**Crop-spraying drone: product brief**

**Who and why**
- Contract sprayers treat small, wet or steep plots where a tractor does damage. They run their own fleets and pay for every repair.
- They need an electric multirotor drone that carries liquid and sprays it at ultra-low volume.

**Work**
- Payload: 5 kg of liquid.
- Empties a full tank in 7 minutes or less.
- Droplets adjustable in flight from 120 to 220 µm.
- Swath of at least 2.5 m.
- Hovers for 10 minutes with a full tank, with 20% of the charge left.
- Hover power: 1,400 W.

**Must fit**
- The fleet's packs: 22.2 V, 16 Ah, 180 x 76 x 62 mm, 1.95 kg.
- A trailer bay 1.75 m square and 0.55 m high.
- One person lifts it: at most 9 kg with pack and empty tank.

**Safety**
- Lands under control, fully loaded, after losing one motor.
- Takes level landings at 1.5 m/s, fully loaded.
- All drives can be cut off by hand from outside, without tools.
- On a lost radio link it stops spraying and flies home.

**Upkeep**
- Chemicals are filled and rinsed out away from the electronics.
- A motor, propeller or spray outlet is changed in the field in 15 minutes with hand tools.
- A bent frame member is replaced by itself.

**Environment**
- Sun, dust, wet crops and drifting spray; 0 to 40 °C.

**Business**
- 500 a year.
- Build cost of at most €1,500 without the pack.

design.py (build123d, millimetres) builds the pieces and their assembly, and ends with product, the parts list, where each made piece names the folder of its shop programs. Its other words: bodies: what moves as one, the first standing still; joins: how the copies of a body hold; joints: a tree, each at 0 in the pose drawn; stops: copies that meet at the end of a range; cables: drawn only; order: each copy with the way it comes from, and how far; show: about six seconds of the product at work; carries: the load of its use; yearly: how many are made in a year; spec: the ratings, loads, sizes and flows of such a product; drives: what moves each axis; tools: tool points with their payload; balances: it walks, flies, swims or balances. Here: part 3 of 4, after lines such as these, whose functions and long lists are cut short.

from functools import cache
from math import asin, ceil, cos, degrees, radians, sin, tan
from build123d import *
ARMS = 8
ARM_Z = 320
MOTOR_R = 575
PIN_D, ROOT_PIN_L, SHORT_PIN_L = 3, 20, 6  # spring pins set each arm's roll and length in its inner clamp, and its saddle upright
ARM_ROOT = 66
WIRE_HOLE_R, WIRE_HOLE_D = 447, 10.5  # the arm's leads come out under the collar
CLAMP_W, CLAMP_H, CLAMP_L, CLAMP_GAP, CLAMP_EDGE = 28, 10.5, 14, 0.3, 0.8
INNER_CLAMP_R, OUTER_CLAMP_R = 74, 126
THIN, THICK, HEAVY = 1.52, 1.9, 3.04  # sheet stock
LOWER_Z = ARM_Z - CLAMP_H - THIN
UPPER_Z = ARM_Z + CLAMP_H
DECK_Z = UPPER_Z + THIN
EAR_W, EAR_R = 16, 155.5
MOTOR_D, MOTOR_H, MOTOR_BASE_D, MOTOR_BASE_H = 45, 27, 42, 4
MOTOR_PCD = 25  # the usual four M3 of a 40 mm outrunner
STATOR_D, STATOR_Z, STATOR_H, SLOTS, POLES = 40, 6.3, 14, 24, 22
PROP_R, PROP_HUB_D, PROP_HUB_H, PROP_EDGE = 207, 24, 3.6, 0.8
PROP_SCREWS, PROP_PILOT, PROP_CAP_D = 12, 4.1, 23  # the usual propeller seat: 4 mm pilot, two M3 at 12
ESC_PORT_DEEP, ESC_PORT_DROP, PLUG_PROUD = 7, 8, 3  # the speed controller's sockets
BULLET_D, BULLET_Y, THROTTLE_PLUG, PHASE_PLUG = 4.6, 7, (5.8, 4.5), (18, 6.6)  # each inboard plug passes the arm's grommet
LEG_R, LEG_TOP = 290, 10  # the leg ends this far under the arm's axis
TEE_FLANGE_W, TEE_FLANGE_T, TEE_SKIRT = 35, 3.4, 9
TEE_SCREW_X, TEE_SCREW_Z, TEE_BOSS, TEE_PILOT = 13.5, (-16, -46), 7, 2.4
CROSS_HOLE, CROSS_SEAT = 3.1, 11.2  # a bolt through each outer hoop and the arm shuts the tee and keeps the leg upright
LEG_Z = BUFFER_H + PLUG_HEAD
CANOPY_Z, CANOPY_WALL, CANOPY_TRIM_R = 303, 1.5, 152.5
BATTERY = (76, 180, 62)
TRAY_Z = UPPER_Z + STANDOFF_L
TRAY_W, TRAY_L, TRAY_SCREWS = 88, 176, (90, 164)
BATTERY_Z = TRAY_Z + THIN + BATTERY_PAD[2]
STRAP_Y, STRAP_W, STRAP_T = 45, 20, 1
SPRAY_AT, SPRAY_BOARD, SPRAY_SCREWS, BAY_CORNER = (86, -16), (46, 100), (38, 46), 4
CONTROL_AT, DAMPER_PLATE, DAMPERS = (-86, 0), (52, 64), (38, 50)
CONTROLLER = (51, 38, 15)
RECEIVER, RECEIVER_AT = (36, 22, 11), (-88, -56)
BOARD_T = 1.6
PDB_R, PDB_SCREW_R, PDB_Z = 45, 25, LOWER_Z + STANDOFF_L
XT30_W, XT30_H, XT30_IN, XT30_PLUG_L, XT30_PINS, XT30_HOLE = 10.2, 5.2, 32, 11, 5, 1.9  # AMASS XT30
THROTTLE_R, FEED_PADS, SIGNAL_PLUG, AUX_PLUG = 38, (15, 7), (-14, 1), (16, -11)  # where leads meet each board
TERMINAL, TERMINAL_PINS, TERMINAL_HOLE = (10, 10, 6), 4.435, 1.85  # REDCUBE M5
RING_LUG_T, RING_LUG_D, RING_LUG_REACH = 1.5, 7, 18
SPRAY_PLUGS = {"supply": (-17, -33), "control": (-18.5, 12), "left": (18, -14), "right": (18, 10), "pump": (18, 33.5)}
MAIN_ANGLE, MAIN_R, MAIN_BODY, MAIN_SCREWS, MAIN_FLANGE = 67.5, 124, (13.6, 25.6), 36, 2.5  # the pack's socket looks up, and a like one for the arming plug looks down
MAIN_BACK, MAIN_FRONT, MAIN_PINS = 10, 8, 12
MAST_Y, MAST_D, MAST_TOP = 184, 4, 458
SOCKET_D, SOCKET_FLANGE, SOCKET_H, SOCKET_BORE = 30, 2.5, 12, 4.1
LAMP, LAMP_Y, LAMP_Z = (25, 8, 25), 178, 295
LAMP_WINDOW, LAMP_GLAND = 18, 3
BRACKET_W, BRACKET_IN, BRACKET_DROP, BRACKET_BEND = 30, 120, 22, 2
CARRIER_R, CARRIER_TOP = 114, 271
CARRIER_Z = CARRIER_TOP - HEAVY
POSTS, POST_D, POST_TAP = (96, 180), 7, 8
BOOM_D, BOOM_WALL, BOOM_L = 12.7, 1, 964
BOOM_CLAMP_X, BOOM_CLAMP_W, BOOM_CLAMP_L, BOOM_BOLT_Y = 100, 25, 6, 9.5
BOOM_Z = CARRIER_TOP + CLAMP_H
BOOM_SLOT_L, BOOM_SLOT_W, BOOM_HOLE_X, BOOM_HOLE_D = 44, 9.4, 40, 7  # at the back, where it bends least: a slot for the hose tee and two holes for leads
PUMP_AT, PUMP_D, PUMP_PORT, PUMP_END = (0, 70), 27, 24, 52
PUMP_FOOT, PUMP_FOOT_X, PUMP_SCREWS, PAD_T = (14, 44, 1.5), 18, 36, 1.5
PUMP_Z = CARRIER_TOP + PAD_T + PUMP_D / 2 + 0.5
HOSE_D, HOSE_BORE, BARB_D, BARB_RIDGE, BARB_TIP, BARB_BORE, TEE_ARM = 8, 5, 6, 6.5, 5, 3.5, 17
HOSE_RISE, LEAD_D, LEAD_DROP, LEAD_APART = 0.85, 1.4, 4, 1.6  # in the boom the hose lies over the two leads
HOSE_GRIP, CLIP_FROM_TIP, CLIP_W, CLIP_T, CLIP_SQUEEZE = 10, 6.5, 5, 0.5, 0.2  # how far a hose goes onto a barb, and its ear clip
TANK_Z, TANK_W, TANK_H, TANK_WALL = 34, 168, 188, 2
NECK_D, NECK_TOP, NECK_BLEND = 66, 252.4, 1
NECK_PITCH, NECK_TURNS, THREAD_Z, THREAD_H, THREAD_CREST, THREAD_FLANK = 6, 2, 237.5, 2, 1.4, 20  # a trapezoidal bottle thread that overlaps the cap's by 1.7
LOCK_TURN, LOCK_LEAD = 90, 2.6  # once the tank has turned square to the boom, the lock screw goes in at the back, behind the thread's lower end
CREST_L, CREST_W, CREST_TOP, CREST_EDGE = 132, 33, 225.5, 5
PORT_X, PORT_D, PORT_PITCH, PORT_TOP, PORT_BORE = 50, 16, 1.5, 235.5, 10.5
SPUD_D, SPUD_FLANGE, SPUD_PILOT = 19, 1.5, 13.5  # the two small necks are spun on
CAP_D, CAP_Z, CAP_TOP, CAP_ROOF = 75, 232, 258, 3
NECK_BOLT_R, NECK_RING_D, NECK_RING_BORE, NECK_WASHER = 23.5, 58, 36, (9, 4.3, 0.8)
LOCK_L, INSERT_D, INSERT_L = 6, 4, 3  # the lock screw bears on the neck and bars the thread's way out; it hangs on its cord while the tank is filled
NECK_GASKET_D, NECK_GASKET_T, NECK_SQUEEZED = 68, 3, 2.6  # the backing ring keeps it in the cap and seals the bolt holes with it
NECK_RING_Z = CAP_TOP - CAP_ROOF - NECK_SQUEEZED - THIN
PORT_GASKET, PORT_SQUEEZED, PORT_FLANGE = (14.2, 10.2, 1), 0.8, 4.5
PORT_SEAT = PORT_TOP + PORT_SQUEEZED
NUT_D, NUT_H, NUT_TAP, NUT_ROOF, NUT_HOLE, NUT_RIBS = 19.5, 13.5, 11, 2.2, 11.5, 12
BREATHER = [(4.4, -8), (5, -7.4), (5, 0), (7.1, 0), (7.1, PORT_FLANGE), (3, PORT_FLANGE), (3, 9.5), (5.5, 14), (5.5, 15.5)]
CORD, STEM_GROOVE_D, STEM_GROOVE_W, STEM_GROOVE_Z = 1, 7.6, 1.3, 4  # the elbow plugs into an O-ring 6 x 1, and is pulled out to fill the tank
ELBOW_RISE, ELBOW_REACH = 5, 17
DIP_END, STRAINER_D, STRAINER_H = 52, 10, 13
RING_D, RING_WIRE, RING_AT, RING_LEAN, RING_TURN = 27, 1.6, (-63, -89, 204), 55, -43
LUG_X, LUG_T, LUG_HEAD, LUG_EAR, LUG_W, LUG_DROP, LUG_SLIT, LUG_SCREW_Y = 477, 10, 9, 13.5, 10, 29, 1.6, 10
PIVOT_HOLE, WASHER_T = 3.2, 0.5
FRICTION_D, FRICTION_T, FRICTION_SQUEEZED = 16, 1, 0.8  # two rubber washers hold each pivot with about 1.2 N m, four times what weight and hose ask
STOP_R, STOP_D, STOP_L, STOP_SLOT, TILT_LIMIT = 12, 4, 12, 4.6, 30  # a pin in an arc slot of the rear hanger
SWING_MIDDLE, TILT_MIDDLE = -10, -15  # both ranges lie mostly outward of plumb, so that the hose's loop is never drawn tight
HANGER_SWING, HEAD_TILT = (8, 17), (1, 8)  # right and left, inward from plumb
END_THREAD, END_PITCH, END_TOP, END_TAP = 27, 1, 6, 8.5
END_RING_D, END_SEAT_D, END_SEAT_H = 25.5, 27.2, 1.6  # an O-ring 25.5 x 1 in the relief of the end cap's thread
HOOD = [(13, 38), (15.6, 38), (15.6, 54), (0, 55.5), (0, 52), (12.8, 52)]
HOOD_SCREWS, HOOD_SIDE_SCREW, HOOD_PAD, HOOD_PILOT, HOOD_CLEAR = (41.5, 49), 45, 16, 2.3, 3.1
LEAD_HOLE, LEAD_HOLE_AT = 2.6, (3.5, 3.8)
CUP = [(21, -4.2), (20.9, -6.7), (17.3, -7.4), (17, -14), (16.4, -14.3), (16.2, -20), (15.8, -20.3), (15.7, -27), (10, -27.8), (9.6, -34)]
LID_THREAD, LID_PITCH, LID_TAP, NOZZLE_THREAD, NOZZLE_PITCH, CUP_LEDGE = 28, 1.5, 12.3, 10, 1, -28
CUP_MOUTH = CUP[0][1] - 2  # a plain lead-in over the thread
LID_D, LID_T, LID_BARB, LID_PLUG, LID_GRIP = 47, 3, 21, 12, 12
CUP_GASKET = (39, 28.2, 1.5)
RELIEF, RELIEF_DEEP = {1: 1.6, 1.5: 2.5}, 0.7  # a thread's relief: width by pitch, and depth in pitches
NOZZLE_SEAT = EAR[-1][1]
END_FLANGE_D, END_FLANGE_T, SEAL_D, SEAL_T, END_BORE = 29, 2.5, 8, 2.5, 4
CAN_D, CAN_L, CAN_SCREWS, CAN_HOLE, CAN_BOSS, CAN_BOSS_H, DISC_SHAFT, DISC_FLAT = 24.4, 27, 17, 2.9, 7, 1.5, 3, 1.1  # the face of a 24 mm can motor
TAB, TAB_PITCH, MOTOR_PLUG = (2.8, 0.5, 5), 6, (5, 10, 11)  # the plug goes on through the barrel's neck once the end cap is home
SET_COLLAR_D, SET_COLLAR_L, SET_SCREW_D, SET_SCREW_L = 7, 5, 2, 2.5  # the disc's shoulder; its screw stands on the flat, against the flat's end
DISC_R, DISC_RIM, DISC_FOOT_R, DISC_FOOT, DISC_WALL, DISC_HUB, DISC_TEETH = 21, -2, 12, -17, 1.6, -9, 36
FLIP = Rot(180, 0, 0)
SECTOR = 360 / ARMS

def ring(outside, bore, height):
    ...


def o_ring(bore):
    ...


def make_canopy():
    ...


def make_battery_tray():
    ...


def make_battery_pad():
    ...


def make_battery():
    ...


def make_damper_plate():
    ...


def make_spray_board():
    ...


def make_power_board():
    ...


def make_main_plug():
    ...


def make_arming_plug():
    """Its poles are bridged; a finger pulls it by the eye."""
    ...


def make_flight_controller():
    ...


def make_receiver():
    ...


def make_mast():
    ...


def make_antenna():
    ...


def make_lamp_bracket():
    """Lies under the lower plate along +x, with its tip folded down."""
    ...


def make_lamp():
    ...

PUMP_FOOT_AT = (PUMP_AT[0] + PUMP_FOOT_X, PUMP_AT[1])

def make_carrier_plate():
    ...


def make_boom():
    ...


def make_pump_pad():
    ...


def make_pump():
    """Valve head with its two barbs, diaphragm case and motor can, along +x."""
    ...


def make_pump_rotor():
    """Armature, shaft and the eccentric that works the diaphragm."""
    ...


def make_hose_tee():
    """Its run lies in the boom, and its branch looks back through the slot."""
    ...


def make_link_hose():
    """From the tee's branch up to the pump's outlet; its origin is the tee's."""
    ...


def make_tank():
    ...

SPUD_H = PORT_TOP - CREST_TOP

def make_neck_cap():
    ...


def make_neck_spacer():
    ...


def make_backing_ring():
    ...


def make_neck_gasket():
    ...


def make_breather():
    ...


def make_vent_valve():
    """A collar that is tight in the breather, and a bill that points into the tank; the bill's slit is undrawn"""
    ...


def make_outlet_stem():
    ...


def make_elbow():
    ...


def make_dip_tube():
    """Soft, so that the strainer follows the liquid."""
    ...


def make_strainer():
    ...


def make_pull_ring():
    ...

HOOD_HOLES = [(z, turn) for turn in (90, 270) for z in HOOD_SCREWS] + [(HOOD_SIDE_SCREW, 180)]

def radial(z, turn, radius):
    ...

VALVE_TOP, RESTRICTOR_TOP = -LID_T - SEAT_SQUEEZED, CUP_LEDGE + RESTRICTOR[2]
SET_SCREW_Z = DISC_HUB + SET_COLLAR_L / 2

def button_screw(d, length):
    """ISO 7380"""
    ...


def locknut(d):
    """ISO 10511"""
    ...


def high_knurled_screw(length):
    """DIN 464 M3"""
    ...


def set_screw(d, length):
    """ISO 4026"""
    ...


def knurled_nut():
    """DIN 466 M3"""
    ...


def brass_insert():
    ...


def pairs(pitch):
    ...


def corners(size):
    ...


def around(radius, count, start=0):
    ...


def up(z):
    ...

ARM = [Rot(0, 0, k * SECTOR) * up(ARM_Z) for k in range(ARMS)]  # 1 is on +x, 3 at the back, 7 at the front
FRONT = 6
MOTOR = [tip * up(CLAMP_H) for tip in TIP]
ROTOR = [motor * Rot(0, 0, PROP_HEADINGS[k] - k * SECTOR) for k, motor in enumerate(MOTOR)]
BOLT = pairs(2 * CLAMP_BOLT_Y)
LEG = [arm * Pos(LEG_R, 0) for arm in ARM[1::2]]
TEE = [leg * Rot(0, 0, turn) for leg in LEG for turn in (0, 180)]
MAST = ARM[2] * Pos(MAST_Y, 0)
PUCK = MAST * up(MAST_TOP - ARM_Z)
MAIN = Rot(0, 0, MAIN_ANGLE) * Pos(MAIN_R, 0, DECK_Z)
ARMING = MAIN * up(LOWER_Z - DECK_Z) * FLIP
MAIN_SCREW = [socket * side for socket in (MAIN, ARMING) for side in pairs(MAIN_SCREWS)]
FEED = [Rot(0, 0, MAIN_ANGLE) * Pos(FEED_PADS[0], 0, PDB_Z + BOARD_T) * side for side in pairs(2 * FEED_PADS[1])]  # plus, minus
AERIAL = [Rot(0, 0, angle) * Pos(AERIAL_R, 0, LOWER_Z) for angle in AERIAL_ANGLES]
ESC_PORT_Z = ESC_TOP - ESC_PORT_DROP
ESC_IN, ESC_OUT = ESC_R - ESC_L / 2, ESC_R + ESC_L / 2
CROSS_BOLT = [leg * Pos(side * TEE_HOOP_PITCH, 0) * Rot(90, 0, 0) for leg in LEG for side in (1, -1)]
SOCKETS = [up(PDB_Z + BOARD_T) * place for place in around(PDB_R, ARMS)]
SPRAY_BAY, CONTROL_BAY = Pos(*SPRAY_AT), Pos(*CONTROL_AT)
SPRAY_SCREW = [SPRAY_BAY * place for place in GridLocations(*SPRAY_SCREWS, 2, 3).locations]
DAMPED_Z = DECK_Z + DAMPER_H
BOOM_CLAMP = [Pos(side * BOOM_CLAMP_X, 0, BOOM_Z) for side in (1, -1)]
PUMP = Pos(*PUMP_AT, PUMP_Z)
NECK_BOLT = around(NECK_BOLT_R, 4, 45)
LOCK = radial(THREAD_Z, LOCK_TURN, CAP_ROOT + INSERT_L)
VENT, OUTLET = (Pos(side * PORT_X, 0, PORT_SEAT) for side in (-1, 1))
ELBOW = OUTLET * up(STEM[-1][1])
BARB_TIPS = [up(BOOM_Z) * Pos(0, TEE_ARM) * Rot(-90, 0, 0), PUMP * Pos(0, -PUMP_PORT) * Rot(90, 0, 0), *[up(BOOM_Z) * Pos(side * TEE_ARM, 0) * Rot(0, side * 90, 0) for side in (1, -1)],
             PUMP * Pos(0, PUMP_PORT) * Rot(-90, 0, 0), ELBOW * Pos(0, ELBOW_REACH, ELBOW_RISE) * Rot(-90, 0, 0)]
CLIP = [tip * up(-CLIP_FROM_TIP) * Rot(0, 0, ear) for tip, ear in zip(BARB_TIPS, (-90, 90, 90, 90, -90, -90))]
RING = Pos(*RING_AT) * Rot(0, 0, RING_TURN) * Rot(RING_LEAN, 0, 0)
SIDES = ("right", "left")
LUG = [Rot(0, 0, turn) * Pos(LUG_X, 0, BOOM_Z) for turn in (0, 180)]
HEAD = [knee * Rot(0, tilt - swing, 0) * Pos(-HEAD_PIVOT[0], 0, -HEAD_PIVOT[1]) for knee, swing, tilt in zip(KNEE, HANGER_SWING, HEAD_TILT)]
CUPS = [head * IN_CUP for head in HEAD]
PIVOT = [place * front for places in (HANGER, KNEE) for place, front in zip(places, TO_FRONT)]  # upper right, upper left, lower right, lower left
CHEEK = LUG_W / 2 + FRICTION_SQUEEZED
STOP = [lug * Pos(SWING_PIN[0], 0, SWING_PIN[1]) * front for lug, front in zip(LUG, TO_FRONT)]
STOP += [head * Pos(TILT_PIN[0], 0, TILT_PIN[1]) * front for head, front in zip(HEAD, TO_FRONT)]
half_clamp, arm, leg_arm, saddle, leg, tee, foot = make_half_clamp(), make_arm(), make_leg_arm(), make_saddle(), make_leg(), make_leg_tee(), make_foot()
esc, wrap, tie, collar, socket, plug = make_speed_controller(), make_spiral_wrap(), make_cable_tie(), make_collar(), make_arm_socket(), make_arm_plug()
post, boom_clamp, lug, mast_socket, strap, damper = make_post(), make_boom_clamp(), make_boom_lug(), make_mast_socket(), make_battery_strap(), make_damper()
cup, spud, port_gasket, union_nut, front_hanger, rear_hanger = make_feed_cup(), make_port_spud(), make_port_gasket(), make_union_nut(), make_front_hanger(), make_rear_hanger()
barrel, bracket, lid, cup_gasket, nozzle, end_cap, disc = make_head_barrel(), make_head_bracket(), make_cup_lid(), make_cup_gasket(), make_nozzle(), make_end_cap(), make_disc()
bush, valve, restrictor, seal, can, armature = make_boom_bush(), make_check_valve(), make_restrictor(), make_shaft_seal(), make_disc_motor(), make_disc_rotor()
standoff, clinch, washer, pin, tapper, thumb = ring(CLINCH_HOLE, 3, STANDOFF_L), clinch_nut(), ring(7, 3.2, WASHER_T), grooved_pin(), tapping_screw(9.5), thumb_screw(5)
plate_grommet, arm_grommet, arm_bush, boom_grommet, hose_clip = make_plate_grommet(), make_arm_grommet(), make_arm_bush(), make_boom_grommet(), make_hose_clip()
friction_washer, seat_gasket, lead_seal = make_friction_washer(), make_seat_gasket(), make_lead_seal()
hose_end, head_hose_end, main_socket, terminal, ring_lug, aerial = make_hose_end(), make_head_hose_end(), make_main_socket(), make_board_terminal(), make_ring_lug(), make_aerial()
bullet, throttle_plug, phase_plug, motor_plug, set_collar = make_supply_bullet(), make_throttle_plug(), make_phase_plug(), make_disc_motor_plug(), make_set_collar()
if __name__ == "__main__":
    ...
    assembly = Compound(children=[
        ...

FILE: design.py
        *[place * hole * up(MOTOR_H + PROP_HUB_H + THICK) * button_screw(3, 10) for place in ROTOR for hole in around(PROP_SCREWS / 2, 2)],  # Propeller screw
        *[place * up(LEG_Z - ARM_Z) * leg for place in LEG],  # Leg
        *[place * tee for place in TEE],  # Leg tee
        *[place * Pos(TEE_SCREW_X, -TEE_FLANGE_T, z) * Rot(90, 0, 0) * tapper for place in TEE for z in TEE_SCREW_Z],  # Tee screw
        *[place * up(CROSS_SEAT) * button_screw(3, 30) for place in CROSS_BOLT],  # Tee bolt
        *[place * FLIP * up(CROSS_SEAT) * locknut(3) for place in CROSS_BOLT],  # Tee nut
        *[place * up(-ARM_Z) * foot for place in LEG],  # Foot
        up(PDB_Z) * make_power_board(),  # Power board-1
        *[up(LOWER_Z) * place * standoff for place in around(PDB_SCREW_R, 4, SECTOR / 2)],  # Lower standoff
        *[up(PDB_Z + BOARD_T) * place * button_screw(3, 6) for place in around(PDB_SCREW_R, 4, SECTOR / 2)],  # Power board screw
        *[place * socket for place in SOCKETS],  # Arm socket
        *[place * plug for place in SOCKETS],  # Arm plug
        *[place * terminal for place in FEED],  # Board terminal
        *[place * up(TERMINAL[2]) * ring_lug for place in FEED],  # Ring lug
        *[place * up(TERMINAL[2] + RING_LUG_T) * button_screw(5, 6) for place in FEED],  # Terminal screw
        *[up(UPPER_Z) * place * standoff for place in corners(TRAY_SCREWS) + SPRAY_SCREW],  # Upper standoff
        *[place * FLIP * clinch for place in [up(UPPER_Z) * ear for ear in around(EAR_R, 4)] + [screw * up(-THIN) for screw in MAIN_SCREW]],  # Clinch nut
        *[place * main_socket for place in (MAIN, ARMING)],  # Main socket
        *[place * up(MAIN_FLANGE) * button_screw(3, 6) for place in MAIN_SCREW],  # Socket screw
        MAIN * up(MAIN_FRONT) * make_main_plug(),  # Main plug-1
        ARMING * up(MAIN_FRONT) * make_arming_plug(),  # Arming plug-1
        up(TRAY_Z) * make_battery_tray(),  # Battery tray-1
        *[up(TRAY_Z + THIN) * place * button_screw(3, 6) for place in corners(TRAY_SCREWS)],  # Tray screw
        up(TRAY_Z + THIN) * make_battery_pad(),  # Battery pad-1
        up(BATTERY_Z) * make_battery(),  # Battery-1
        *[up(TRAY_Z) * place * strap for place in pairs(2 * STRAP_Y)],  # Battery strap
        SPRAY_BAY * up(TRAY_Z) * make_spray_board(),  # Spray board-1
        *[up(TRAY_Z + BOARD_T) * place * button_screw(3, 6) for place in SPRAY_SCREW],  # Spray board screw
        *[CONTROL_BAY * up(DECK_Z) * place * damper for place in corners(DAMPERS)],  # Damper
        CONTROL_BAY * up(DAMPED_Z) * make_damper_plate(),  # Damper plate-1
        CONTROL_BAY * up(DAMPED_Z + THIN) * make_flight_controller(),  # Flight controller-1
        Pos(*RECEIVER_AT, DECK_Z) * make_receiver(),  # Receiver-1
        *[place * aerial for place in AERIAL],  # Aerial
        up(CANOPY_Z) * make_canopy(),  # Canopy-1
        *[up(DECK_Z + CANOPY_WALL) * place * thumb for place in around(EAR_R, 4)],  # Thumb screw
        *[place * mast_socket for place in (MAST * up(CLAMP_H), PUCK * FLIP)],  # Mast socket
        *[MAST * bolt * up(CLAMP_H + SOCKET_FLANGE) * button_screw(3, 30) for bolt in BOLT],  # Mast bolt
        *[MAST * bolt * FLIP * up(CLAMP_H) * locknut(3) for bolt in BOLT],  # Mast nut
        MAST * up(CLAMP_H) * make_mast(),  # Mast-1
        PUCK * make_antenna(),  # Antenna-1
        *[PUCK * bolt * FLIP * up(SOCKET_FLANGE) * button_screw(3, 6) for bolt in BOLT],  # Antenna screw
        ARM[FRONT] * Pos(BRACKET_IN, 0, LOWER_Z - ARM_Z) * make_lamp_bracket(),  # Lamp bracket-1
        Pos(0, -LAMP_Y, LAMP_Z) * make_lamp(),  # Lamp-1
        *[up(CARRIER_TOP) * place * post for place in corners(POSTS)],  # Post
        *[up(LOWER_Z + THIN) * place * button_screw(3, 8) for place in corners(POSTS)],  # Post screw
        *[up(CARRIER_Z) * place * FLIP * button_screw(3, 10) for place in corners(POSTS)],  # Carrier screw
        up(CARRIER_Z) * make_carrier_plate(),  # Carrier plate-1
        up(BOOM_Z) * make_boom(),  # Boom-1
        *[Pos(side * BOOM_HOLE_X, 0, BOOM_Z) * Rot(-90, 0, 0) * boom_grommet for side in (1, -1)],  # Boom grommet
        *[place * turn * boom_clamp for turn in (FLIP, Pos()) for place in BOOM_CLAMP],  # Boom clamp
        *[place * bolt * up(CLAMP_H) * button_screw(3, 30) for place in BOOM_CLAMP for bolt in pairs(2 * BOOM_BOLT_Y)],  # Boom bolt
        *[place * bolt * FLIP * up(CLAMP_H + HEAVY) * locknut(3) for place in BOOM_CLAMP for bolt in pairs(2 * BOOM_BOLT_Y)],  # Boom nut
        Pos(*PUMP_FOOT_AT, CARRIER_TOP) * make_pump_pad(),  # Pump pad-1
        PUMP * make_pump(),  # Pump-1
        PUMP * make_pump_rotor(),  # Pump rotor-1
        *[Pos(*PUMP_FOOT_AT, CARRIER_TOP + PAD_T + PUMP_FOOT[2]) * side * button_screw(3, 12) for side in pairs(PUMP_SCREWS)],  # Pump screw
        *[Pos(*PUMP_FOOT_AT, CARRIER_Z) * side * FLIP * locknut(3) for side in pairs(PUMP_SCREWS)],  # Pump nut
        up(BOOM_Z) * make_link_hose(),  # Link hose-1
        up(BOOM_Z) * make_hose_tee(),  # Hose tee-1
        *[tip * up(-HOSE_GRIP) * hose_end for tip in BARB_TIPS[2:4]],  # Boom hose end
        *[tip * up(-HOSE_GRIP) * hose_end for tip in BARB_TIPS[4:]],  # Suction hose end
        *[place * hose_clip for place in CLIP],  # Hose clip
        up(CAP_TOP) * make_neck_spacer(),  # Neck spacer-1
        up(CAP_Z) * make_neck_cap(),  # Neck cap-1
        up(CAP_TOP - CAP_ROOF - NECK_GASKET_T) * make_neck_gasket(),  # Neck gasket-1
        up(NECK_RING_Z) * make_backing_ring(),  # Backing ring-1
        *[up(NECK_RING_Z) * place * FLIP * ring(*NECK_WASHER) for place in NECK_BOLT],  # Neck sealing washer
        *[up(NECK_RING_Z - NECK_WASHER[2]) * place * FLIP * button_screw(4, 30) for place in NECK_BOLT],  # Neck bolt
        *[up(CARRIER_TOP) * place * locknut(4) for place in NECK_BOLT],  # Neck nut
        LOCK * brass_insert(),  # Lock insert-1
        radial(THREAD_Z, LOCK_TURN, NECK_D / 2 + LOCK_L) * high_knurled_screw(LOCK_L),  # Lock screw-1
        up(TANK_Z) * make_tank(),  # Tank-1
        *[place * up(CREST_TOP - PORT_SEAT) * spud for place in (VENT, OUTLET)],  # Port spud
        *[place * up(-PORT_GASKET[2]) * port_gasket for place in (VENT, OUTLET)],  # Port gasket
        *[place * up(PORT_FLANGE) * union_nut for place in (VENT, OUTLET)],  # Union nut
        VENT * make_breather(),  # Breather-1
        VENT * up(BREATHER[0][1]) * make_vent_valve(),  # Vent valve-1
        OUTLET * make_outlet_stem(),  # Outlet stem-1
        OUTLET * up(STEM_GROOVE_Z + STEM_GROOVE_W / 2) * o_ring(BARB_D),  # Elbow O-ring-1
        ELBOW * make_elbow(),  # Elbow-1
        Pos(PORT_X, 0, DIP_END) * make_dip_tube(),  # Dip tube-1
        Pos(PORT_X, 0, DIP_END) * make_strainer(),  # Strainer-1
        RING * make_pull_ring(),  # Pull ring-1
        *[place * lug for place in LUG],  # Boom lug
        *[place * Pos(BOOM_L / 2 - LUG_X, 0) * Rot(0, 90, 0) * bush for place in LUG],  # Boom bush
        *[place * Pos(0, LUG_SCREW_Y, LUG_HEAD) * button_screw(3, 16) for place in LUG],  # Lug screw
        *[place * up(CHEEK) * front_hanger for place in PIVOT[:2]],  # Front hanger
        *[place * up(-CHEEK - THICK) * rear_hanger for place in PIVOT[:2]],  # Rear hanger
        *[place * up(z) * friction_washer for place in PIVOT for z in (CHEEK - FRICTION_T, -CHEEK)],  # Friction washer
        *[place * up(CHEEK + THICK) * button_screw(3, 20) for place in PIVOT],  # Pivot screw
        *[place * FLIP * up(CHEEK + THICK) * locknut(3) for place in PIVOT],  # Pivot nut
        *[place * up(-CHEEK - THICK) * pin for place in STOP],  # Stop pin
        *[place * bracket for place in HEAD],  # Head bracket
        *[place * Pos(LEAD_HOLE_AT[0], 0, HOOD[-1][1]) * side * lead_seal for place in HEAD for side in pairs(2 * LEAD_HOLE_AT[1])],  # Lead seal
        *[place * barrel for place in HEAD],  # Head barrel
        *[place * radial(z, turn, HOOD[1][0] if turn == 180 else HOOD_PAD) * tapper for place in HEAD for z, turn in HOOD_HOLES],  # Hood screw
        *[place * cup for place in CUPS],  # Feed cup
        *[place * lid for place in CUPS],  # Cup lid
        *[place * up(LID_BARB - LID_GRIP) * head_hose_end for place in CUPS],  # Head hose end
        *[place * up(-LID_T - CUP_GASKET[2]) * cup_gasket for place in CUPS],  # Cup gasket
        *[place * valve for place in CUPS],  # Check valve
        *[place * up(CUP_LEDGE) * restrictor for place in CUPS],  # Restrictor
        *[place * up(z) * seat_gasket for place in CUPS for z in (RESTRICTOR_TOP, VALVE_TOP)],  # Seat gasket
        *[place * nozzle for place in CUPS],  # Nozzle
        *[place * end_cap for place in HEAD],  # End cap
        *[place * up(END_SEAT_H / 2) * o_ring(END_RING_D) for place in HEAD],  # End O-ring
        *[place * up(-END_FLANGE_T) * seal for place in HEAD],  # Shaft seal
        *[place * up(END_TOP) * can for place in HEAD],  # Disc motor
        *[place * up(END_TOP) * armature for place in HEAD],  # Disc rotor
        *[place * up(END_TOP + CAN_L) * motor_plug for place in HEAD],  # Disc motor plug
        *[place * up(DISC_HUB) * set_collar for place in HEAD],  # Set collar
        *[place * radial(SET_SCREW_Z, 0, DISC_FLAT + SET_SCREW_L) * set_screw(SET_SCREW_D, SET_SCREW_L) for place in HEAD],  # Collar screw
        *[place * side * FLIP * up(END_FLANGE_T) * ring(6, 2.7, WASHER_T) for place in HEAD for side in pairs(CAN_SCREWS)],  # End sealing washer
        *[place * side * FLIP * up(END_FLANGE_T + WASHER_T) * button_screw(2.5, 12) for place in HEAD for side in pairs(CAN_SCREWS)],  # Disc motor screw
        *[place * disc for place in HEAD],  # Disc
        *[place * up(DISC_FOOT) * FLIP * washer for place in HEAD],  # Wave washer
        *[place * up(DISC_FOOT - WASHER_T) * FLIP * knurled_nut() for place in HEAD],  # Disc nut
    ])

# ---------------------------------------------------------------- The product
def named(name, count=1, group=0):
    """The names of count copies; group picks the next so many."""
    return [f"{name}-{group * count + k + 1}" for k in range(count)]


def point(place, *at):
    return [round(v, 3) for v in (place * Pos(*at)).position]


def way(place, *direction):
    return [round(v, 5) for v in (place * Pos(*direction)).position - place.position]


def lead(d, colour, *runs):
    """A cable through runs of (body, place, points); it keeps to its long straights and rounds the rest."""
    spots = [(body, (place * Pos(*at)).position) for body, place, points in runs for at in points]
    steps = [b - a for (_, a), (_, b) in zip(spots, spots[1:])]
    headings = [steps[0], *(max(a, b, key=abs) if max(a.length, b.length) > 100 else a.normalized() * b.length + b.normalized() * a.length
                            for a, b in zip(steps, steps[1:])), steps[-1]]
    return {"d": d, "finish": f"{colour} rubber",
            "through": [[body, [round(v, 2) for v in at], [round(v, 3) for v in heading.normalized()]] for (body, at), heading in zip(spots, headings)]}


def fixed(d, colour, points, place=Pos()):
    return lead(d, colour, ("frame", place, points))


POLES_RED_BLACK, MILKY = ((1, "red"), (-1, "black")), "#e9e4d4"
PDB_TOP, BAY_TOP = PDB_Z + BOARD_T, TRAY_Z + BOARD_T
PORT_Z = DAMPED_Z + THIN + CONTROLLER[2] / 2


def spray_plug(name):
    return SPRAY_AT[0] + SPRAY_PLUGS[name][0], SPRAY_AT[1] + SPRAY_PLUGS[name][1]


def arm_leads(place):
    """Supply and throttle inside the tube, beside the root pin and past the tee's bolts, to the speed controller; three phases round the tip to the motor."""
    hole, plug_z, inner, outer = WIRE_HOLE_R, PDB_TOP + XT30_H / 2 - ARM_Z, ESC_IN - PLUG_PROUD, ESC_OUT + PLUG_PROUD
    x, y = THROTTLE_R * cos(radians(SECTOR / 2)), THROTTLE_R * sin(radians(SECTOR / 2))
    supply = [fixed(2.8, colour, [(PDB_R + XT30_PLUG_L, XT30_PINS / 2 * s, plug_z), (ARM_ROOT, 3.1 * s, plug_z), (INNER_CLAMP_R + 6, 3.1 * s, plug_z), (LEG_R - 40, 1.5 * s, -3.2),
                                  (hole - 18, 1.5 * s, -3.2), (hole - 5, 1.6 * s, -4), (hole + 1.5, 1.6 * s, -9), (hole + 12, 3 * s, -14), (inner - 12, BULLET_Y * s, ESC_PORT_Z),
                                  (inner, BULLET_Y * s, ESC_PORT_Z)], place) for s, colour in POLES_RED_BLACK]
    throttle = fixed(1.6, "black", [(x, y, PDB_TOP - ARM_Z), (x, y, -1), (x + 6, y - 2, 6), (55, 5, 5), (ARM_ROOT, 2.7, 2.2), (INNER_CLAMP_R + 6, 2.7, 2.2), (LEG_R - 40, 0, 2.6),
                                    (hole - 18, 0, 2.6), (hole - 4, 0, -1.5), (hole + 3.5, 0, -9.5), (hole + 14, 0, -13), (inner - 8, 0, ESC_PORT_Z), (inner, 0, ESC_PORT_Z)], place)
    phases = [fixed(2.6, colour, [(outer, 6 * s, ESC_PORT_Z), (MOTOR_R - 12, 7 * s, -18), (MOTOR_R + 10, 9 * s, -17), (MOTOR_R + 21, 8 * s, -7), (MOTOR_R + 18.5, 5 * s, 5),
                                  (MOTOR_R + 16.8, 4 * s, 11), (MOTOR_R + 16.6, 4 * s, CLAMP_H + STATOR_Z - 1.4)], place) for s, colour in ((-1, "red"), (0, "black"), (1, "orange"))]
    return [*supply, throttle, *phases]


def on_barb(tip):
    """The points of a hose that leaves a barb."""
    return [point(tip, 0, 0, z) for z in (0, 5)]


def head_lines(k):
    """The hose from the tee and the two motor leads from the spray board: along the boom, out of its end, and in a loop to the head."""
    side, name, end = (1, -1)[k], SIDES[k], BOOM_L / 2
    boom, reach = up(BOOM_Z), (0, -4)[k]
    inside = [(side * BOOM_HOLE_X, -1.1, 0.3), (side * (BOOM_HOLE_X + 30), 0, HOSE_RISE), (side * (end + 3), 0, HOSE_RISE)]
    lines = [lead(HOSE_D, MILKY, ("frame", Pos(), on_barb(BARB_TIPS[2 + k])), ("frame", boom, inside), (f"{name} hanger", LUG[k], [(44 + reach, 0, 2), (74 + 2 * reach, 0, -20 + reach)]),
                  (f"{name} head", CUPS[k], [(0, 0, LID_BARB + 22), (0, 0, LID_BARB + 6), (0, 0, LID_BARB)]))]
    x, y = spray_plug(name)
    for s, colour in POLES_RED_BLACK:
        x0, y0, lane, apart = x, y + 1.2 * s, 1.5 * s + 3 * side, s * LEAD_APART / 2
        down = [(x0, y0, BAY_TOP), (x0, y0, BAY_TOP + 8), (x0 + 5, y0 + 8, BAY_TOP + 17), (111 + lane, 20, BAY_TOP + 17), (110 + lane, 39, BAY_TOP + 8), (109 + lane, 44, DECK_Z - 2), (109 + lane, 44, LOWER_Z),
                (96, 40 + lane, 297), (62, 34 + lane, 296)]
        down += [(40, 28 + lane, 290), (33, 17, 283 + s)] if k == 0 else [(4, 28 + lane, 296), (-30, 18, 284 + s)]
        along = [(side * BOOM_HOLE_X, 6, apart), (side * (BOOM_HOLE_X + 7), 3.4, apart - 1.2), (side * (BOOM_HOLE_X + 30), apart, -LEAD_DROP), (side * (end + 2), apart, -LEAD_DROP)]
        at = (LEAD_HOLE_AT[0], side * s * LEAD_HOLE_AT[1])
        lines.append(lead(LEAD_D, colour, ("frame", Pos(), down), ("frame", boom, along), (f"{name} hanger", LUG[k], [(25 + reach, side * s * 0.9, -9), (41 + 2 * reach, side * s, -38)]),
                          (f"{name} head", HEAD[k], [(40, at[1] / 2, 97), (26, at[1], 78), (17, at[1], 60.5), (7, at[1], 58.3), (*at, 55), (*at, 51.5),
                                                     (0, side * s * TAB_PITCH / 2, END_TOP + CAN_L + MOTOR_PLUG[2])])))
    return lines


def main_leads():
    """Pack to main plug. Minus goes on to the board; plus goes down a plug-in link to the arming socket, through the arming plug, and from there to the board."""
    feed, pole, face, lug_z = Rot(0, 0, MAIN_ANGLE), MAIN_PINS / 2, MAIN_R - MAIN_BODY[0] / 2, PDB_TOP + TERMINAL[2] + RING_LUG_D / 2
    on_lug = lambda s: [(FEED_PADS[0] + RING_LUG_REACH + run, FEED_PADS[1] * s, lug_z) for run in (12, 0)]
    leads = [fixed(6, "red", [(MAIN_R, pole, DECK_Z - MAIN_BACK), (MAIN_R, pole, LOWER_Z + MAIN_BACK)], feed),
             fixed(6, "red", [(face, -pole, 314.5), (103, -5, 315), (75, 4, 320), *on_lug(1)], feed),
             fixed(6, "black", [(face, -pole, 325.5), (90, -pole, 325.5), *on_lug(-1)], feed)]
    for s, colour in POLES_RED_BLACK:
        pack = BATTERY_Z + 16 + 4 * s
        leads.append(lead(6, colour, ("frame", Pos(), [(-20, BATTERY[1] / 2, pack), (-20, 98, pack), (-10, 119, pack), (12, 126, pack)]),
                          ("frame", MAIN, [(0, MAIN_BODY[1] / 2 + 6, pack - DECK_Z), (0, MAIN_BODY[1] / 2, pack - DECK_Z)])))
    return leads


def aerial_leads():
    """From the receiver over the deck, and through a window down to each aerial."""
    x, y, z = RECEIVER_AT[0] - RECEIVER[0] / 2, RECEIVER_AT[1], DECK_Z + RECEIVER[2] / 2
    ways = ([(x, y + 5, z), (x - 8, y + 8, z), (-122, -25, z), (-120, 30, z), (-95, 72, z), (-58, 101, z)], [(x, y - 5, z), (x - 6, y - 10, z), (-95, -85, z), (-58, -104, z)])
    down = [(-12, 0, DECK_Z - LOWER_Z), (-9, 0, 17), (0, 0, 9), (0, 0, THIN + 3)]
    return [lead(1.1, "grey", ("frame", Pos(), points), ("frame", aerial, down)) for points, aerial in zip(ways, AERIAL)]


def centre_leads():
    leads = main_leads() + aerial_leads()
    for s, colour in POLES_RED_BLACK:
        x, y = spray_plug("supply")
        leads.append(fixed(2, colour, [(AUX_PLUG[0], AUX_PLUG[1] + 2 * s, PDB_TOP), (AUX_PLUG[0], AUX_PLUG[1] + 2 * s, PDB_TOP + 8), (26, -15 + s, 331), (42, -22 + s, 333.5), (52, -29 + s, 341),
                                       (58, -39 + s, 354), (x - 2, y + 2 * s + 1, BAY_TOP + 15), (x, y + 2 * s, BAY_TOP + 7), (x, y + 2 * s, BAY_TOP)]))
        x, y = spray_plug("pump")
        leads.append(fixed(LEAD_D, colour, [(x, y + s, BAY_TOP), (x, y + s, BAY_TOP + 7), (105 + s, 27, BAY_TOP + 14), (107 + s, 43, BAY_TOP + 6), (108 + s, 48, DECK_Z - 4),
                                         (108 + s, 48, LOWER_Z), (94, 61 + 3 * s, 293), (72, PUMP_AT[1] + 6 * s, PUMP_Z), (PUMP_AT[0] + PUMP_END, PUMP_AT[1] + 6 * s, PUMP_Z)]))
    edge, (x, y) = CONTROLLER[1] / 2 - 1, spray_plug("control")
    throttles = [(-68, edge, PORT_Z), (-68, edge + 5, PORT_Z), (-60, 37, 350), (-50, 28, 341), (-46, 18, 331.5), (-28, 8, 330), (SIGNAL_PLUG[0] - 1, SIGNAL_PLUG[1], 325), (*SIGNAL_PLUG, PDB_TOP)]
    spray = [(-68, -edge, PORT_Z), (-68, -edge - 5, PORT_Z), (-57, -33, 349), (-49, -23, 337), (-38, -19, 331.5), (0, -22, 331.5), (36, -4, 331.5), (50, -2, 338), (57, -3, 351),
             (x - 1, y, BAY_TOP + 10), (x, y, BAY_TOP)]
    radio = [(-95, -edge, PORT_Z), (-95, -edge - 5, PORT_Z), (-93, -35, 348), (-90, -41, 339.5), (-90, RECEIVER_AT[1] + RECEIVER[1] / 2, 338)]
    leads += [fixed(1.2, colour, radio, Pos(1.3 * s, 0)) for s, colour in ((-1, "black"), (0, "red"), (1, "white"))]
    antenna = [(-9, 166, MAST_TOP + 1), (-9, 167, MAST_TOP - 12), (-9, 169, 344), (-14, 166, 328), (-13, 153, 320), (-16, 141, 320), (-36, 120, 321), (-45, 109, 331), (-54, 98, 343), (-66, 72, 348), (-77, 40, PORT_Z), (-77, edge, PORT_Z)]
    lamp = [(0, -LAMP_Y - 4, LAMP_Z - LAMP[2] / 2 - LAMP_GLAND), (-1.5, -LAMP_Y - 4, 271), (-12, -180, 248), (-27, -176, 238), (-36, -172, 252), (-35, -168, 290), (-24, -166, 314), (-13, -154, 320), (-16, -141, 320),
            (-36, -120, 321), (-45, -109, 331), (-54, -98, 343), (-66, -72, 348), (-77, -40, PORT_Z), (-77, -edge, PORT_Z)]
    suction = [*on_barb(BARB_TIPS[5]), (PORT_X, 34, ELBOW.position.Z + ELBOW_RISE), (40, 72, 240), (22, 112, 236), (6, 136, 261), (PUMP_AT[0], 112, PUMP_Z - 1), *on_barb(BARB_TIPS[4])[::-1]]
    tether = [(-PORT_X - 5, -9, 228), (-PORT_X - 7, -22, 225), (-56, -62, 221), point(RING, 0, RING_D / 2 - RING_WIRE / 2, 0)]
    lock_cord = [point(LOCK, 0, 3, 2.5), (-18, 48, 233), (-42, 58, 236), (-54, 62, 252), (-58, 60, CARRIER_Z)]
    return leads + [fixed(3.5, "grey", throttles), fixed(2.4, "grey", spray), fixed(3, "black", antenna), fixed(3, "black", lamp),
                    fixed(HOSE_D, "black", suction), fixed(1, "yellow", tether), fixed(1, "black", lock_cord)]


def made(name, material, finish, **more):
    return name, {"folder": name.lower().replace(" ", "_"), "material": material, "finish": finish, **more}


def bought(name, what, finish=None, grams=None, **more):
    return name, {"bought": what, **({"finish": finish} if finish else {}), **({"grams": grams} if grams else {}), **more}


def thread(male, d, pitch, start, end):
    return {"male": male, "d": d, "pitch": pitch, "from": list(start), "to": list(end)}


def along_z(male, d, pitch, start, end):
    return thread(male, d, pitch, (0, 0, start), (0, 0, end))


def tapped(places, depth, d=3, pitch=0.5):
    return [thread(False, d, pitch, point(place, 0, 0, 0), point(place, 0, 0, depth)) for place in places]


ALLOY, STRONG, PROFILE, NYLON, ACETAL = "aluminium 6061-T6", "aluminium 7075-T6", "aluminium 6063-T6", "PA6-GF30", "acetal (POM)"
BLACK, RED, YELLOW, BLUE, MATT = "#1c1c1f anodised", "#e5261c plastic", "#ece21c plastic", "#1c62a8 plastic", "#17171a plastic"
ROTOR_MOTOR = "brushless outrunner motor 4014, 380 rpm/V, 22.2 V 600 W, with two rubber-sealed 694-2RS ball bearings"
DISC_MOTOR = "brushed DC motor 24.4 x 27, 12 V 8 W, 10000 rpm"
DIAPHRAGM_PUMP = "diaphragm pump with DC motor, 12 V 7 W, 1 l/min, with a bypass that opens at 0.7 bar"
PIECES = dict([
    *[made(name, ALLOY, BLACK) for name in ("Lower plate", "Upper plate", "Carrier plate", "Damper plate", "Front hanger", "Rear hanger",
                                            "Mast socket", "Post", "Boom clamp", "Boom lug")],
    *[made(name, STRONG, BLACK) for name in ("Arm", "Leg arm", "Leg", "Boom")],
    *[made(name, PROFILE, BLACK, folder="half_clamp") for name in ("Upper clamp", "Lower clamp", "Mount clamp")],
    made("Saddle", PROFILE, BLACK),
    *[made(name, "aluminium 5052-H32", BLACK) for name in ("Lamp bracket", "Battery tray")],
    made("Propeller cap", ALLOY, "aluminium"),
    made("Left propeller", NYLON, "#34373d plastic"),
    made("Right propeller", NYLON, "#34373d plastic"),
    made("Leg tee", NYLON, MATT),
    made("Foot", "rubber EPDM", "black rubber"),
    made("Canopy", "ASA", "#24242a plastic"),
    made("Power board", "FR4", "green plastic"),
    made("Spray board", "FR4", "green plastic"),
    *[made(name, "rubber EPDM", "black rubber") for name in ("Pump pad", "Friction washer", "Battery pad")],
    made("Tank", "HDPE", YELLOW),
    made("Port spud", "HDPE", YELLOW, threads=[along_z(True, PORT_D, PORT_PITCH, SPUD_H, SPUD_FLANGE + RELIEF[PORT_PITCH])]),
    made("Neck cap", "PP", BLUE),
    made("Union nut", "PP", BLUE, threads=[along_z(False, PORT_D, PORT_PITCH, -NUT_H, NUT_TAP - NUT_H)]),
    made("Neck spacer", ACETAL, MATT),
    made("Backing ring", "stainless steel 316", "stainless steel"),
    made("Neck gasket", "silicone", "black rubber"),
    *[made(name, "rubber FKM", "black rubber") for name in ("Port gasket", "Cup gasket", "Seat gasket")],
    made("Breather", ACETAL, "#a3121a plastic"),
    made("Outlet stem", ACETAL, MATT),
    made("Head barrel", "PP", RED, threads=[along_z(False, END_THREAD, END_PITCH, END_SEAT_H, END_TAP)]),
    made("Head bracket", "PP", RED),
    made("Feed cup", "PP", RED, threads=[along_z(False, LID_THREAD, LID_PITCH, CUP_MOUTH, CUP[0][1] - LID_TAP), along_z(False, NOZZLE_THREAD, NOZZLE_PITCH, CUP[-1][1], CUP_LEDGE)]),
    made("Cup lid", "PP", RED, threads=[along_z(True, LID_THREAD, LID_PITCH, -LID_PLUG, -LID_T - RELIEF[LID_PITCH])]),
    made("Nozzle", ACETAL, MATT, threads=[along_z(True, NOZZLE_THREAD, NOZZLE_PITCH, CUP_LEDGE, NOZZLE_SEAT + RELIEF[NOZZLE_PITCH])]),
    made("End cap", ACETAL, MATT, threads=[along_z(True, END_THREAD, END_PITCH, END_TOP, RELIEF[END_PITCH])]),
    made("Disc", ACETAL, MATT),
    bought("Motor base", ROTOR_MOTOR, "#8d887c paint", 14, threads=tapped(around(MOTOR_PCD / 2, 4, 45), MOTOR_BASE_H)),
    bought("Motor stator", ROTOR_MOTOR, "copper", 98),
    bought("Motor bearing", ROTOR_MOTOR, "steel", 1.7),
    bought("Motor magnets", ROTOR_MOTOR, "#1c1c1f paint", 32),
    bought("Motor bell", ROTOR_MOTOR, "#6f6d68 paint", 12, threads=tapped([up(MOTOR_H) * hole * FLIP for hole in around(PROP_SCREWS / 2, 2)], 5.7)),
    bought("Motor clip", ROTOR_MOTOR, "steel", 0.1),
    bought("Speed controller", "brushless speed controller 40 A, 6S, opto, with sockets, in shrink sleeve", MATT, 30),
    bought("Supply bullet", "bullet plug 3.5 mm 40 A in its sleeve", MATT, 0.7),
    bought("Throttle plug", "JST PH cable plug 2-pole", MATT, 0.2),
    bought("Phase plug", "keyed motor plug 3-pole 30 A", MATT, 2),
    bought("Spiral wrap", "spiral cable wrap 16 mm", "#2b2d31 plastic", 2.7, material="HDPE", flexible=True),
    bought("Collar", "adhesive cloth harness tape 11 mm", MATT, 1.5, material="fabric"),
    bought("Tube plug", "ribbed tube end plug 16, for a wall of 0.9", MATT, 0.7, material="LDPE"),
    bought("Leg arm plug", "ribbed tube end plug 16, for a wall of 1.6", MATT, 0.7, material="LDPE"),
    *[bought(name, what, "black rubber", grams, material="rubber EPDM") for name, what, grams in (
        ("Plate grommet", "rubber grommet 18", 0.7), ("Arm grommet", "rubber grommet 10.5", 0.1), ("Boom grommet", "rubber grommet 7", 0.1), ("Arm bush", "rubber cable bush 14", 0.4),
        ("Boom bush", "rubber cable bush 11", 0.3), ("Lead seal", "single-wire seal 2.6", 0.1), ("Leg arm bush", "rubber cable bush 12.5", 0.4),
        ("Leg arm grommet", "rubber grommet 10.5, wide groove", 0.1))],
    bought("Cable tie", "cable tie 3.6 x 150", MATT, 0.5, material="PA6", flexible=True),
    bought("Arm socket", "XT30PW board socket 30 A", "yellow plastic", 1.2),
    bought("Arm plug", "XT30U cable plug 30 A", "yellow plastic", 1),
    bought("Board terminal", "REDCUBE board terminal M5, 85 A", "brass", 4, threads=tapped([Pos()], TERMINAL[2], 5, 0.8)),
    bought("Ring lug", "crimp ring lug 8 AWG, M5", "copper", 2.5, material="copper"),
    bought("Main socket", "anti-spark panel socket 2-pole, 200 A peak", MATT, 20),
    bought("Arming plug", "anti-spark loop key with pull eye, 200 A peak", MATT, 16),
    bought("Main plug", "anti-spark battery plug 2-pole, 200 A peak", "yellow plastic", 18),
    bought("Battery", "lithium polymer pack 6S 22.2 V 16 Ah 15C with 200 A fuse, protection board and thermistor", "#3a4a63 plastic", 1950),
    bought("Battery strap", "hook-and-loop battery strap 20 mm", MATT, 5, material="fabric"),
    bought("Damper", "hollow silicone damping ball 12 x 11, 30 Shore A, 0.5 N/mm", "blue rubber", 0.6, material="silicone"),
    bought("Flight controller", "flight controller 5 V 2 W with gyroscopes, accelerometers and barometer", "aluminium", 50),
    bought("Receiver", "radio receiver 2.4 GHz, 5 V 0.3 W", MATT, 10),
    bought("Aerial", "flexible whip aerial 2.4 GHz with rubber foot and coaxial lead", "black rubber", 2, material="TPE"),
    bought("Mast", "pultruded carbon antenna rod 4 mm", MATT, 2.5),
    bought("Antenna", "satellite antenna with compass, 5 V 0.3 W", MATT, 22, threads=tapped(BOLT, 5)),
    bought("Lamp", "status LED module 5 V 1 W", "white plastic", 10),
    bought("Pump", DIAPHRAGM_PUMP, "#2b2d31 plastic", 58),
    bought("Pump rotor", DIAPHRAGM_PUMP, "copper", 18),
    *[bought(name, "silicone hose 5 x 8", f"{colour} rubber", grams, material="silicone") for name, colour, grams in (
        ("Link hose", MILKY, 2), ("Dip tube", MILKY, 6.5), ("Boom hose end", MILKY, 0.4), ("Suction hose end", "black", 0.4), ("Head hose end", "#ee8f84", 0.3))],
    bought("Hose clip", "one-ear hose clip 8.7", "stainless steel", 0.8, material="stainless steel 304"),
    bought("Elbow O-ring", "ORING 6x1", "black rubber", material="rubber FKM"),
    bought("End O-ring", "ORING 25.5x1", "black rubber", material="rubber FKM"),
    bought("Hose tee", "barbed hose tee 6 mm", MATT, 1.7, material=ACETAL),
    bought("Elbow", "plug-in barbed elbow 6 mm", MATT, 1.1, material=ACETAL),
    bought("Strainer", "suction strainer 6 mm barb, 50 mesh", "stainless steel", 3),
    bought("Pull ring", "split ring 27", "stainless steel", 1.3, material="stainless steel 304"),
    bought("Check valve", "anti-drip check valve strainer 0.2 bar, 50 mesh", "blue plastic", 4),
    bought("Vent valve", "duckbill and umbrella vent valve 6 mm, in at 0.01 bar, out at 0.15 bar", "black rubber", 0.2, material="rubber FKM"),
    bought("Restrictor", "orifice plate 1.5 mm", "stainless steel", 1),
    bought("Shaft seal", "lip seal 3 x 8 x 2.5", "black rubber", 0.2, material="rubber FKM"),
    bought("Disc motor", DISC_MOTOR, "zinc steel", 30, threads=tapped(pairs(CAN_SCREWS), 4.3, 2.5, 0.45)),
    bought("Disc rotor", DISC_MOTOR, "copper", 17, threads=[along_z(True, 3, 0.5, DISC_FOOT - END_TOP + 1, DISC_FOOT - END_TOP - 6)]),
    bought("Disc motor plug", "keyed plug for two 2.8 mm tabs", "white plastic", 0.7),
    bought("Set collar", "set collar DIN 705 A3", "stainless steel", 1.2, material="stainless steel 303",
           threads=tapped([radial(SET_COLLAR_L / 2, 0, DISC_SHAFT / 2)], (SET_COLLAR_D - DISC_SHAFT) / 2, SET_SCREW_D, 0.4)),
    bought("Collar screw", "ISO4026 M2x2.5", "stainless steel"),
    bought("Thumb screw", "knurled thumb screw M3 x 5", "stainless steel", 1.6, threads=[along_z(True, 3, 0.5, 0, -5)]),
    # Each screw that goes into tapped metal gets a drop of medium threadlocker, and the thumb screws have a nylon patch; neither is drawn
    *[bought(name, f"ISO7380 {size}", "stainless steel") for size, names in {
        "M3x6": ("Motor screw", "Power board screw", "Socket screw", "Tray screw", "Spray board screw", "Antenna screw"), "M5x6": ("Terminal screw",),
        "M3x8": ("Post screw",), "M3x10": ("Carrier screw", "Propeller screw"), "M3x12": ("Pump screw",), "M3x16": ("Mount screw", "Lug screw"), "M3x20": ("Pivot screw",),
        "M3x30": ("Tee bolt", "Mast bolt", "Boom bolt"), "M4x30": ("Neck bolt",), "M2.5x12": ("Disc motor screw",)}.items() for name in names],
    bought("Inner bolt", "STUD M3x30", "stainless steel"),
    bought("Outer bolt", "STUD M3x35", "stainless steel"),  # these stand out under the canopy's rim
    bought("Root pin", f"spring pin ISO 8752, {PIN_D} x {ROOT_PIN_L}", "stainless steel", 0.7, material="stainless spring steel 301"),
    bought("Saddle pin", f"spring pin ISO 8752, {PIN_D} x {SHORT_PIN_L}", "stainless steel", 0.2, material="stainless spring steel 301"),
    *[bought(name, "ISO10511 M3", "stainless steel") for name in ("Root nut", "Mast nut", "Pump nut", "Boom nut", "Pivot nut", "Tee nut")],
    bought("Disc nut", "knurled nut DIN 466 M3, black stainless", "#1c1c1f paint", 2.8, material="stainless steel 303", threads=[along_z(False, 3, 0.5, 0, 7.5)]),
    bought("Neck nut", "ISO10511 M4", "stainless steel"),
    bought("Lock screw", "knurled thumb screw DIN 464 M3 x 6", "stainless steel", 3.5, threads=[along_z(True, 3, 0.5, 0, -LOCK_L)]),
    bought("Lock insert", "INSERT M3x3"),
    *[bought(name, "TAPPING 2.9x9.5", "stainless steel") for name in ("Hood screw", "Tee screw")],
    *[bought(name, "STANDOFF M3x6", "stainless steel") for name in ("Lower standoff", "Upper standoff")],
    bought("Clinch nut", "CLINCH M3", "stainless steel"),
    bought("Neck sealing washer", "NYLON M4"),
    bought("End sealing washer", "NYLON M2.5"),
    bought("Wave washer", "DIN137 M3", "stainless steel"),
    bought("Stop pin", "grooved pin ISO 8740, 4 x 12", "stainless steel", 1.2, material="stainless steel 303"),
])


def of(k, *names):
    """Copy number k + 1 of each piece."""
    return [f"{name}-{k + 1}" for name in names]


def propeller(k):
    return f"{('Left', 'Right')[k % 2]} propeller-{k // 2 + 1}"


def arm_tube(k):
    return f"{('Arm', 'Leg arm')[k % 2]}-{k // 2 + 1}"


def arm_fittings(k):
    """The bush, grommet and plug that suit this arm's wall."""
    return of(k // 2, *(("Arm bush", "Arm grommet", "Tube plug"), ("Leg arm bush", "Leg arm grommet", "Leg arm plug"))[k % 2])


def inboard_plugs(k):
    return named("Supply bullet", 2, k) + of(k, "Throttle plug")


def pivot_set(k):
    return of(k, "Pivot screw", "Pivot nut") + named("Friction washer", 2, k)


# The tank counts to the frame, though it is unscrewed from its cap, by two turns, for each filling
BODIES = {"frame": ["Lower plate-1"], "pump rotor": ["Pump rotor-1"]}
JOINTS = [{"name": "pump", "type": "hinge", "on": "frame", "moves": "pump rotor", "at": point(PUMP, 24, 0, 0), "axis": [1, 0, 0]}]
DRIVES = [{"joint": "pump", "by": ["Pump-1", "Pump rotor-1"], "rated": 0.015, "peak": 0.03, "speed": 18000}]
STOPS = []
STUDS = named("Inner bolt", 16) + named("Outer bolt", 16)
UPPER_FIXINGS, LOWER_FIXINGS = named("Upper standoff", 10) + named("Clinch nut", 6), named("Lower standoff", 4) + named("Clinch nut", 2, 3)
JOINS = [[name, "Lower plate-1", "press"] for name in LOWER_FIXINGS]
JOINS += [[name, "Upper plate-1", "press"] for name in STUDS + UPPER_FIXINGS]
JOINS += [[name, "Power board-1", "solder"] for name in named("Board terminal", 2)] + [["Battery pad-1", "Battery tray-1", "glue"]]
JOINS += [[name, "Battery-1", "tie"] for name in named("Battery strap", 2)] + [[name, "Battery tray-1", "tie"] for name in named("Battery strap", 2)]  # drawn tight and shut by hook and loop
JOINS += [["Mast-1", "Mast socket-1", "glue"], ["Mast-1", "Mast socket-2", "glue"], ["Upper clamp-17", arm_tube(2), "clamp"], ["Lower clamp-17", arm_tube(2), "clamp"]]
JOINS += [["Dip tube-1", "Outlet stem-1", "press"], ["Strainer-1", "Dip tube-1", "press"], ["Vent valve-1", "Breather-1", "press"]]
HOSE_ENDS = ["Link hose-1"] * 2 + named("Boom hose end", 2) + named("Suction hose end", 2)
JOINS += [[hose, barb, "press"] for hose, barb in zip(HOSE_ENDS, ("Hose tee-1", "Pump-1", "Hose tee-1", "Hose tee-1", "Pump-1", "Elbow-1"))]
JOINS += [[clip, hose, "clamp"] for clip, hose in zip(named("Hose clip", 6), HOSE_ENDS)]
# Double-sided foam tape, which is peeled off to change them
JOINS += [["Flight controller-1", "Damper plate-1", "glue"], ["Receiver-1", "Upper plate-1", "glue"], ["Lamp-1", "Lamp bracket-1", "glue"]]
# Plugs that a hand pulls, like those of the arms: sprung contacts grip the first two, an O-ring the third
JOINS += [["Main plug-1", "Main socket-1", "press"], ["Arming plug-1", "Main socket-2", "press"], ["Elbow-1", "Elbow O-ring-1", "press"]]
JOINS += [["Lock insert-1", "Neck cap-1", "press"]]  # its knurl is melted in with a hot tip
JOINS += [[name, "Tank-1", "weld"] for name in named("Port spud", 2)]  # spin welds
JOINS += [[name, "Boom-1", "clamp"] for name in named("Boom clamp", 4) + named("Boom lug", 2)]
for k in range(ARMS):
    name, tube = f"rotor {k + 1}", arm_tube(k)
    BODIES[name] = [*of(k, "Motor bell", "Motor magnets", "Motor clip", "Propeller cap"), propeller(k), *named("Propeller screw", 2, k)]
    JOINTS.append({"name": name, "type": "hinge", "on": "frame", "moves": name, "at": point(MOTOR[k], 0, 0, 11), "axis": [0, 0, -1 if k % 2 else 1]})
    DRIVES.append({"joint": name, "by": of(k, "Motor stator", "Motor magnets"), "rated": 0.35, "peak": 0.65, "speed": 39000})
    JOINS += [[clamp, tube, "clamp"] for clamp in of(k, "Upper clamp", "Lower clamp", "Saddle") + of(k + ARMS, "Upper clamp", "Lower clamp") + named("Mount clamp", 2, k)]
    JOINS += [[*of(k, "Spiral wrap"), tube, "clamp"], [*of(k, "Collar"), tube, "glue"]]  # the wrap grips by its own spring, and the collar is sticky tape
    JOINS += [[stopper, tube, "press"] for stopper in arm_fittings(k)[::2] + of(k, "Root pin")] + [[*of(k, "Saddle pin", "Saddle"), "press"]]
    JOINS += [[plug, *of(k, "Speed controller"), "press"] for plug in inboard_plugs(k) + of(k, "Phase plug")]
    JOINS += [[band, held, "tie"] for band in named("Cable tie", 2, k) for held in of(k, "Spiral wrap", "Speed controller")]
    JOINS += [[*of(k, "Arm socket"), "Power board-1", "solder"], [*of(k, "Arm plug", "Arm socket"), "press"]]
for k in range(4):
    JOINS += [[half, tube, "clamp"] for half in named("Leg tee", 2, k) for tube in of(k, "Leg arm", "Leg")] + [[*of(k, "Foot", "Leg"), "press"]]
    JOINS.append([*of(k + 4, "Tube plug"), *of(k, "Leg"), "press"])
for k, side in enumerate(SIDES):
    BODIES[f"{side} hanger"] = of(k, "Front hanger", "Rear hanger") + pivot_set(k) + pivot_set(k + 2)
    BODIES[f"{side} head"] = [*of(k, "Head bracket", "Head barrel", "Feed cup", "Cup lid", "Cup gasket", "Check valve", "Restrictor", "Nozzle", "End cap", "Shaft seal", "Disc motor"),
                              *of(k, "End O-ring", "Head hose end", "Disc motor plug"), *of(k + 2, "Stop pin"), *named("Hood screw", 5, k),
                              *[copy for name in ("Seat gasket", "Lead seal", "End sealing washer", "Disc motor screw") for copy in named(name, 2, k)]]
    BODIES[f"{side} disc"] = of(k, "Disc rotor", "Set collar", "Collar screw", "Disc", "Wave washer", "Disc nut")
    for name, on, moves, n, set_at, part in ((f"{side} swing", "frame", f"{side} hanger", k, HANGER_SWING[k] - SWING_MIDDLE, "Boom lug"),
                                             (f"{side} tilt", f"{side} hanger", f"{side} head", k + 2, HEAD_TILT[k] - HANGER_SWING[k] - TILT_MIDDLE, "Head bracket")):
        limits = [-TILT_LIMIT - set_at, TILT_LIMIT - set_at]
        JOINTS.append({"name": name, "type": "hinge", "on": on, "moves": moves, "at": point(PIVOT[n], 0, 0, 0), "axis": way(LUG[k], 0, 1, 0), "range": limits,
                       "holds_by": [named("Friction washer", 2, n)[0], *of(k, part)]})
        STOPS += [{"joint": name, "at": limit, "between": [*of(k, "Rear hanger"), *of(n, "Stop pin")]} for limit in limits]
        JOINS.append([*of(n, "Stop pin"), *of(k, part), "press"])
    JOINTS.append({"name": f"{side} disc", "type": "hinge", "on": f"{side} head", "moves": f"{side} disc", "at": point(HEAD[k], 0, 0, END_TOP), "axis": way(HEAD[k], 0, 0, -1)})
    DRIVES.append({"joint": f"{side} disc", "by": of(k, "Disc motor", "Disc rotor"), "rated": 0.005, "peak": 0.02, "speed": 60000})
    JOINS += [[*of(k, "Shaft seal", "End cap"), "press"], [*of(k, "Boom bush"), "Boom-1", "press"], [*of(k, "Head hose end", "Cup lid"), "press"]]
    JOINS += [[name, *of(k, "Head bracket"), "press"] for name in named("Lead seal", 2, k)] + [[*of(k, "Disc motor plug", "Disc motor"), "press"]]

ABOVE, BELOW = [0, 0, 1], [0, 0, -1]


def put(names, start=None, travel=40):
    return {"put": names, "from": start, "travel": travel} if start else {"put": names}


def wind(names, how):
    return {"put": names, "in_place": how}


def aside(name, steps, start, travel):
    return [{"group": name, "steps": steps}, put([f"@{name}"], start, travel)]


def frame_steps():
    """The centre is stacked upside down on the upper plate's studs, and its nuts are run on loosely. Each arm, with its leads drawn in, is pushed into its clamps and pinned;
    then the nuts are tightened. The power board goes in last, through the bay, as it does when it is changed."""
    steps = [put(["Upper plate-1"]), put(STUDS, ABOVE), put(UPPER_FIXINGS, BELOW), put(named("Plate grommet", 4)[1:], ABOVE, 6), put(["Main socket-1"], ABOVE),
             put(named("Socket screw", 2), ABOVE), put(named("Upper clamp", 16), BELOW), put(named("Lower clamp", 16), BELOW)]
    steps += aside("lower plate", [put(["Lower plate-1"]), put(["Plate grommet-1"], ABOVE, 6), put(LOWER_FIXINGS[:4], BELOW), put(LOWER_FIXINGS[4:], ABOVE), put(["Main socket-2"], BELOW),
                                   put(named("Socket screw", 2, 1), BELOW), put(named("Post", 4), BELOW), put(named("Post screw", 4), ABOVE)], BELOW, 40)
    steps += [put(["Lamp bracket-1"], BELOW), put(named("Root nut", 32), BELOW)]
    for k, place in enumerate(ARM):
        bush, grommet, plug = arm_fittings(k)
        outward = way(place, 1, 0, 0)
        steps += aside(f"arm {k + 1}", [put([arm_tube(k)]), put([bush], way(place, -1, 0, 0), 8), put([grommet], BELOW, 8), put([plug], outward, 12)], outward, 120)
    steps += [put(named("Root pin", ARMS), ABOVE), put(["Lamp-1"], [0, -1, 0]), put(named("Aerial", 2), BELOW, 6)]
    steps += [wind(named("Spiral wrap", ARMS), "wound"), wind(named("Collar", ARMS), "wound"), put(named("Speed controller", ARMS), BELOW), wind(named("Cable tie", 16), "tied")]
    steps += aside("power board", [put(["Power board-1"]), put(named("Arm socket", ARMS) + named("Board terminal", 2), ABOVE)], ABOVE, 40)
    steps += [put(named("Power board screw", 4), ABOVE), put(named("Ring lug", 2), ABOVE), put(named("Terminal screw", 2), ABOVE)]
    for k, place in enumerate(ARM):
        through_bay = [way(place, *move) for move in ((7, 0, 0), (0, 0, 6), (-8, 0, 0), (0, 0, 40))]
        steps += [{"put": of(k, "Arm plug"), "path": through_bay}, put(inboard_plugs(k), way(place, -1, 0, 0), 9)]
    return steps


def motor_steps():
    steps = []
    for k in range(ARMS):
        unit = of(k, "Motor base", "Motor stator", "Motor magnets", "Motor bell", "Motor clip") + named("Motor bearing", 2, k)
        mount = [put(of(k, "Saddle")), put(of(k, "Saddle pin"), ABOVE), put(unit, ABOVE), put(named("Motor screw", 4, k), BELOW)]
        steps += aside(f"motor {k + 1}", mount, ABOVE, 40)
    steps += [put(named("Mount clamp", 16)[::2], BELOW), put(named("Mount clamp", 16)[1::2], BELOW), put(named("Mount screw", 32), BELOW)]
    return steps + [put(of(k, "Phase plug"), way(place, 1, 0, 0), 9) for k, place in enumerate(ARM)]
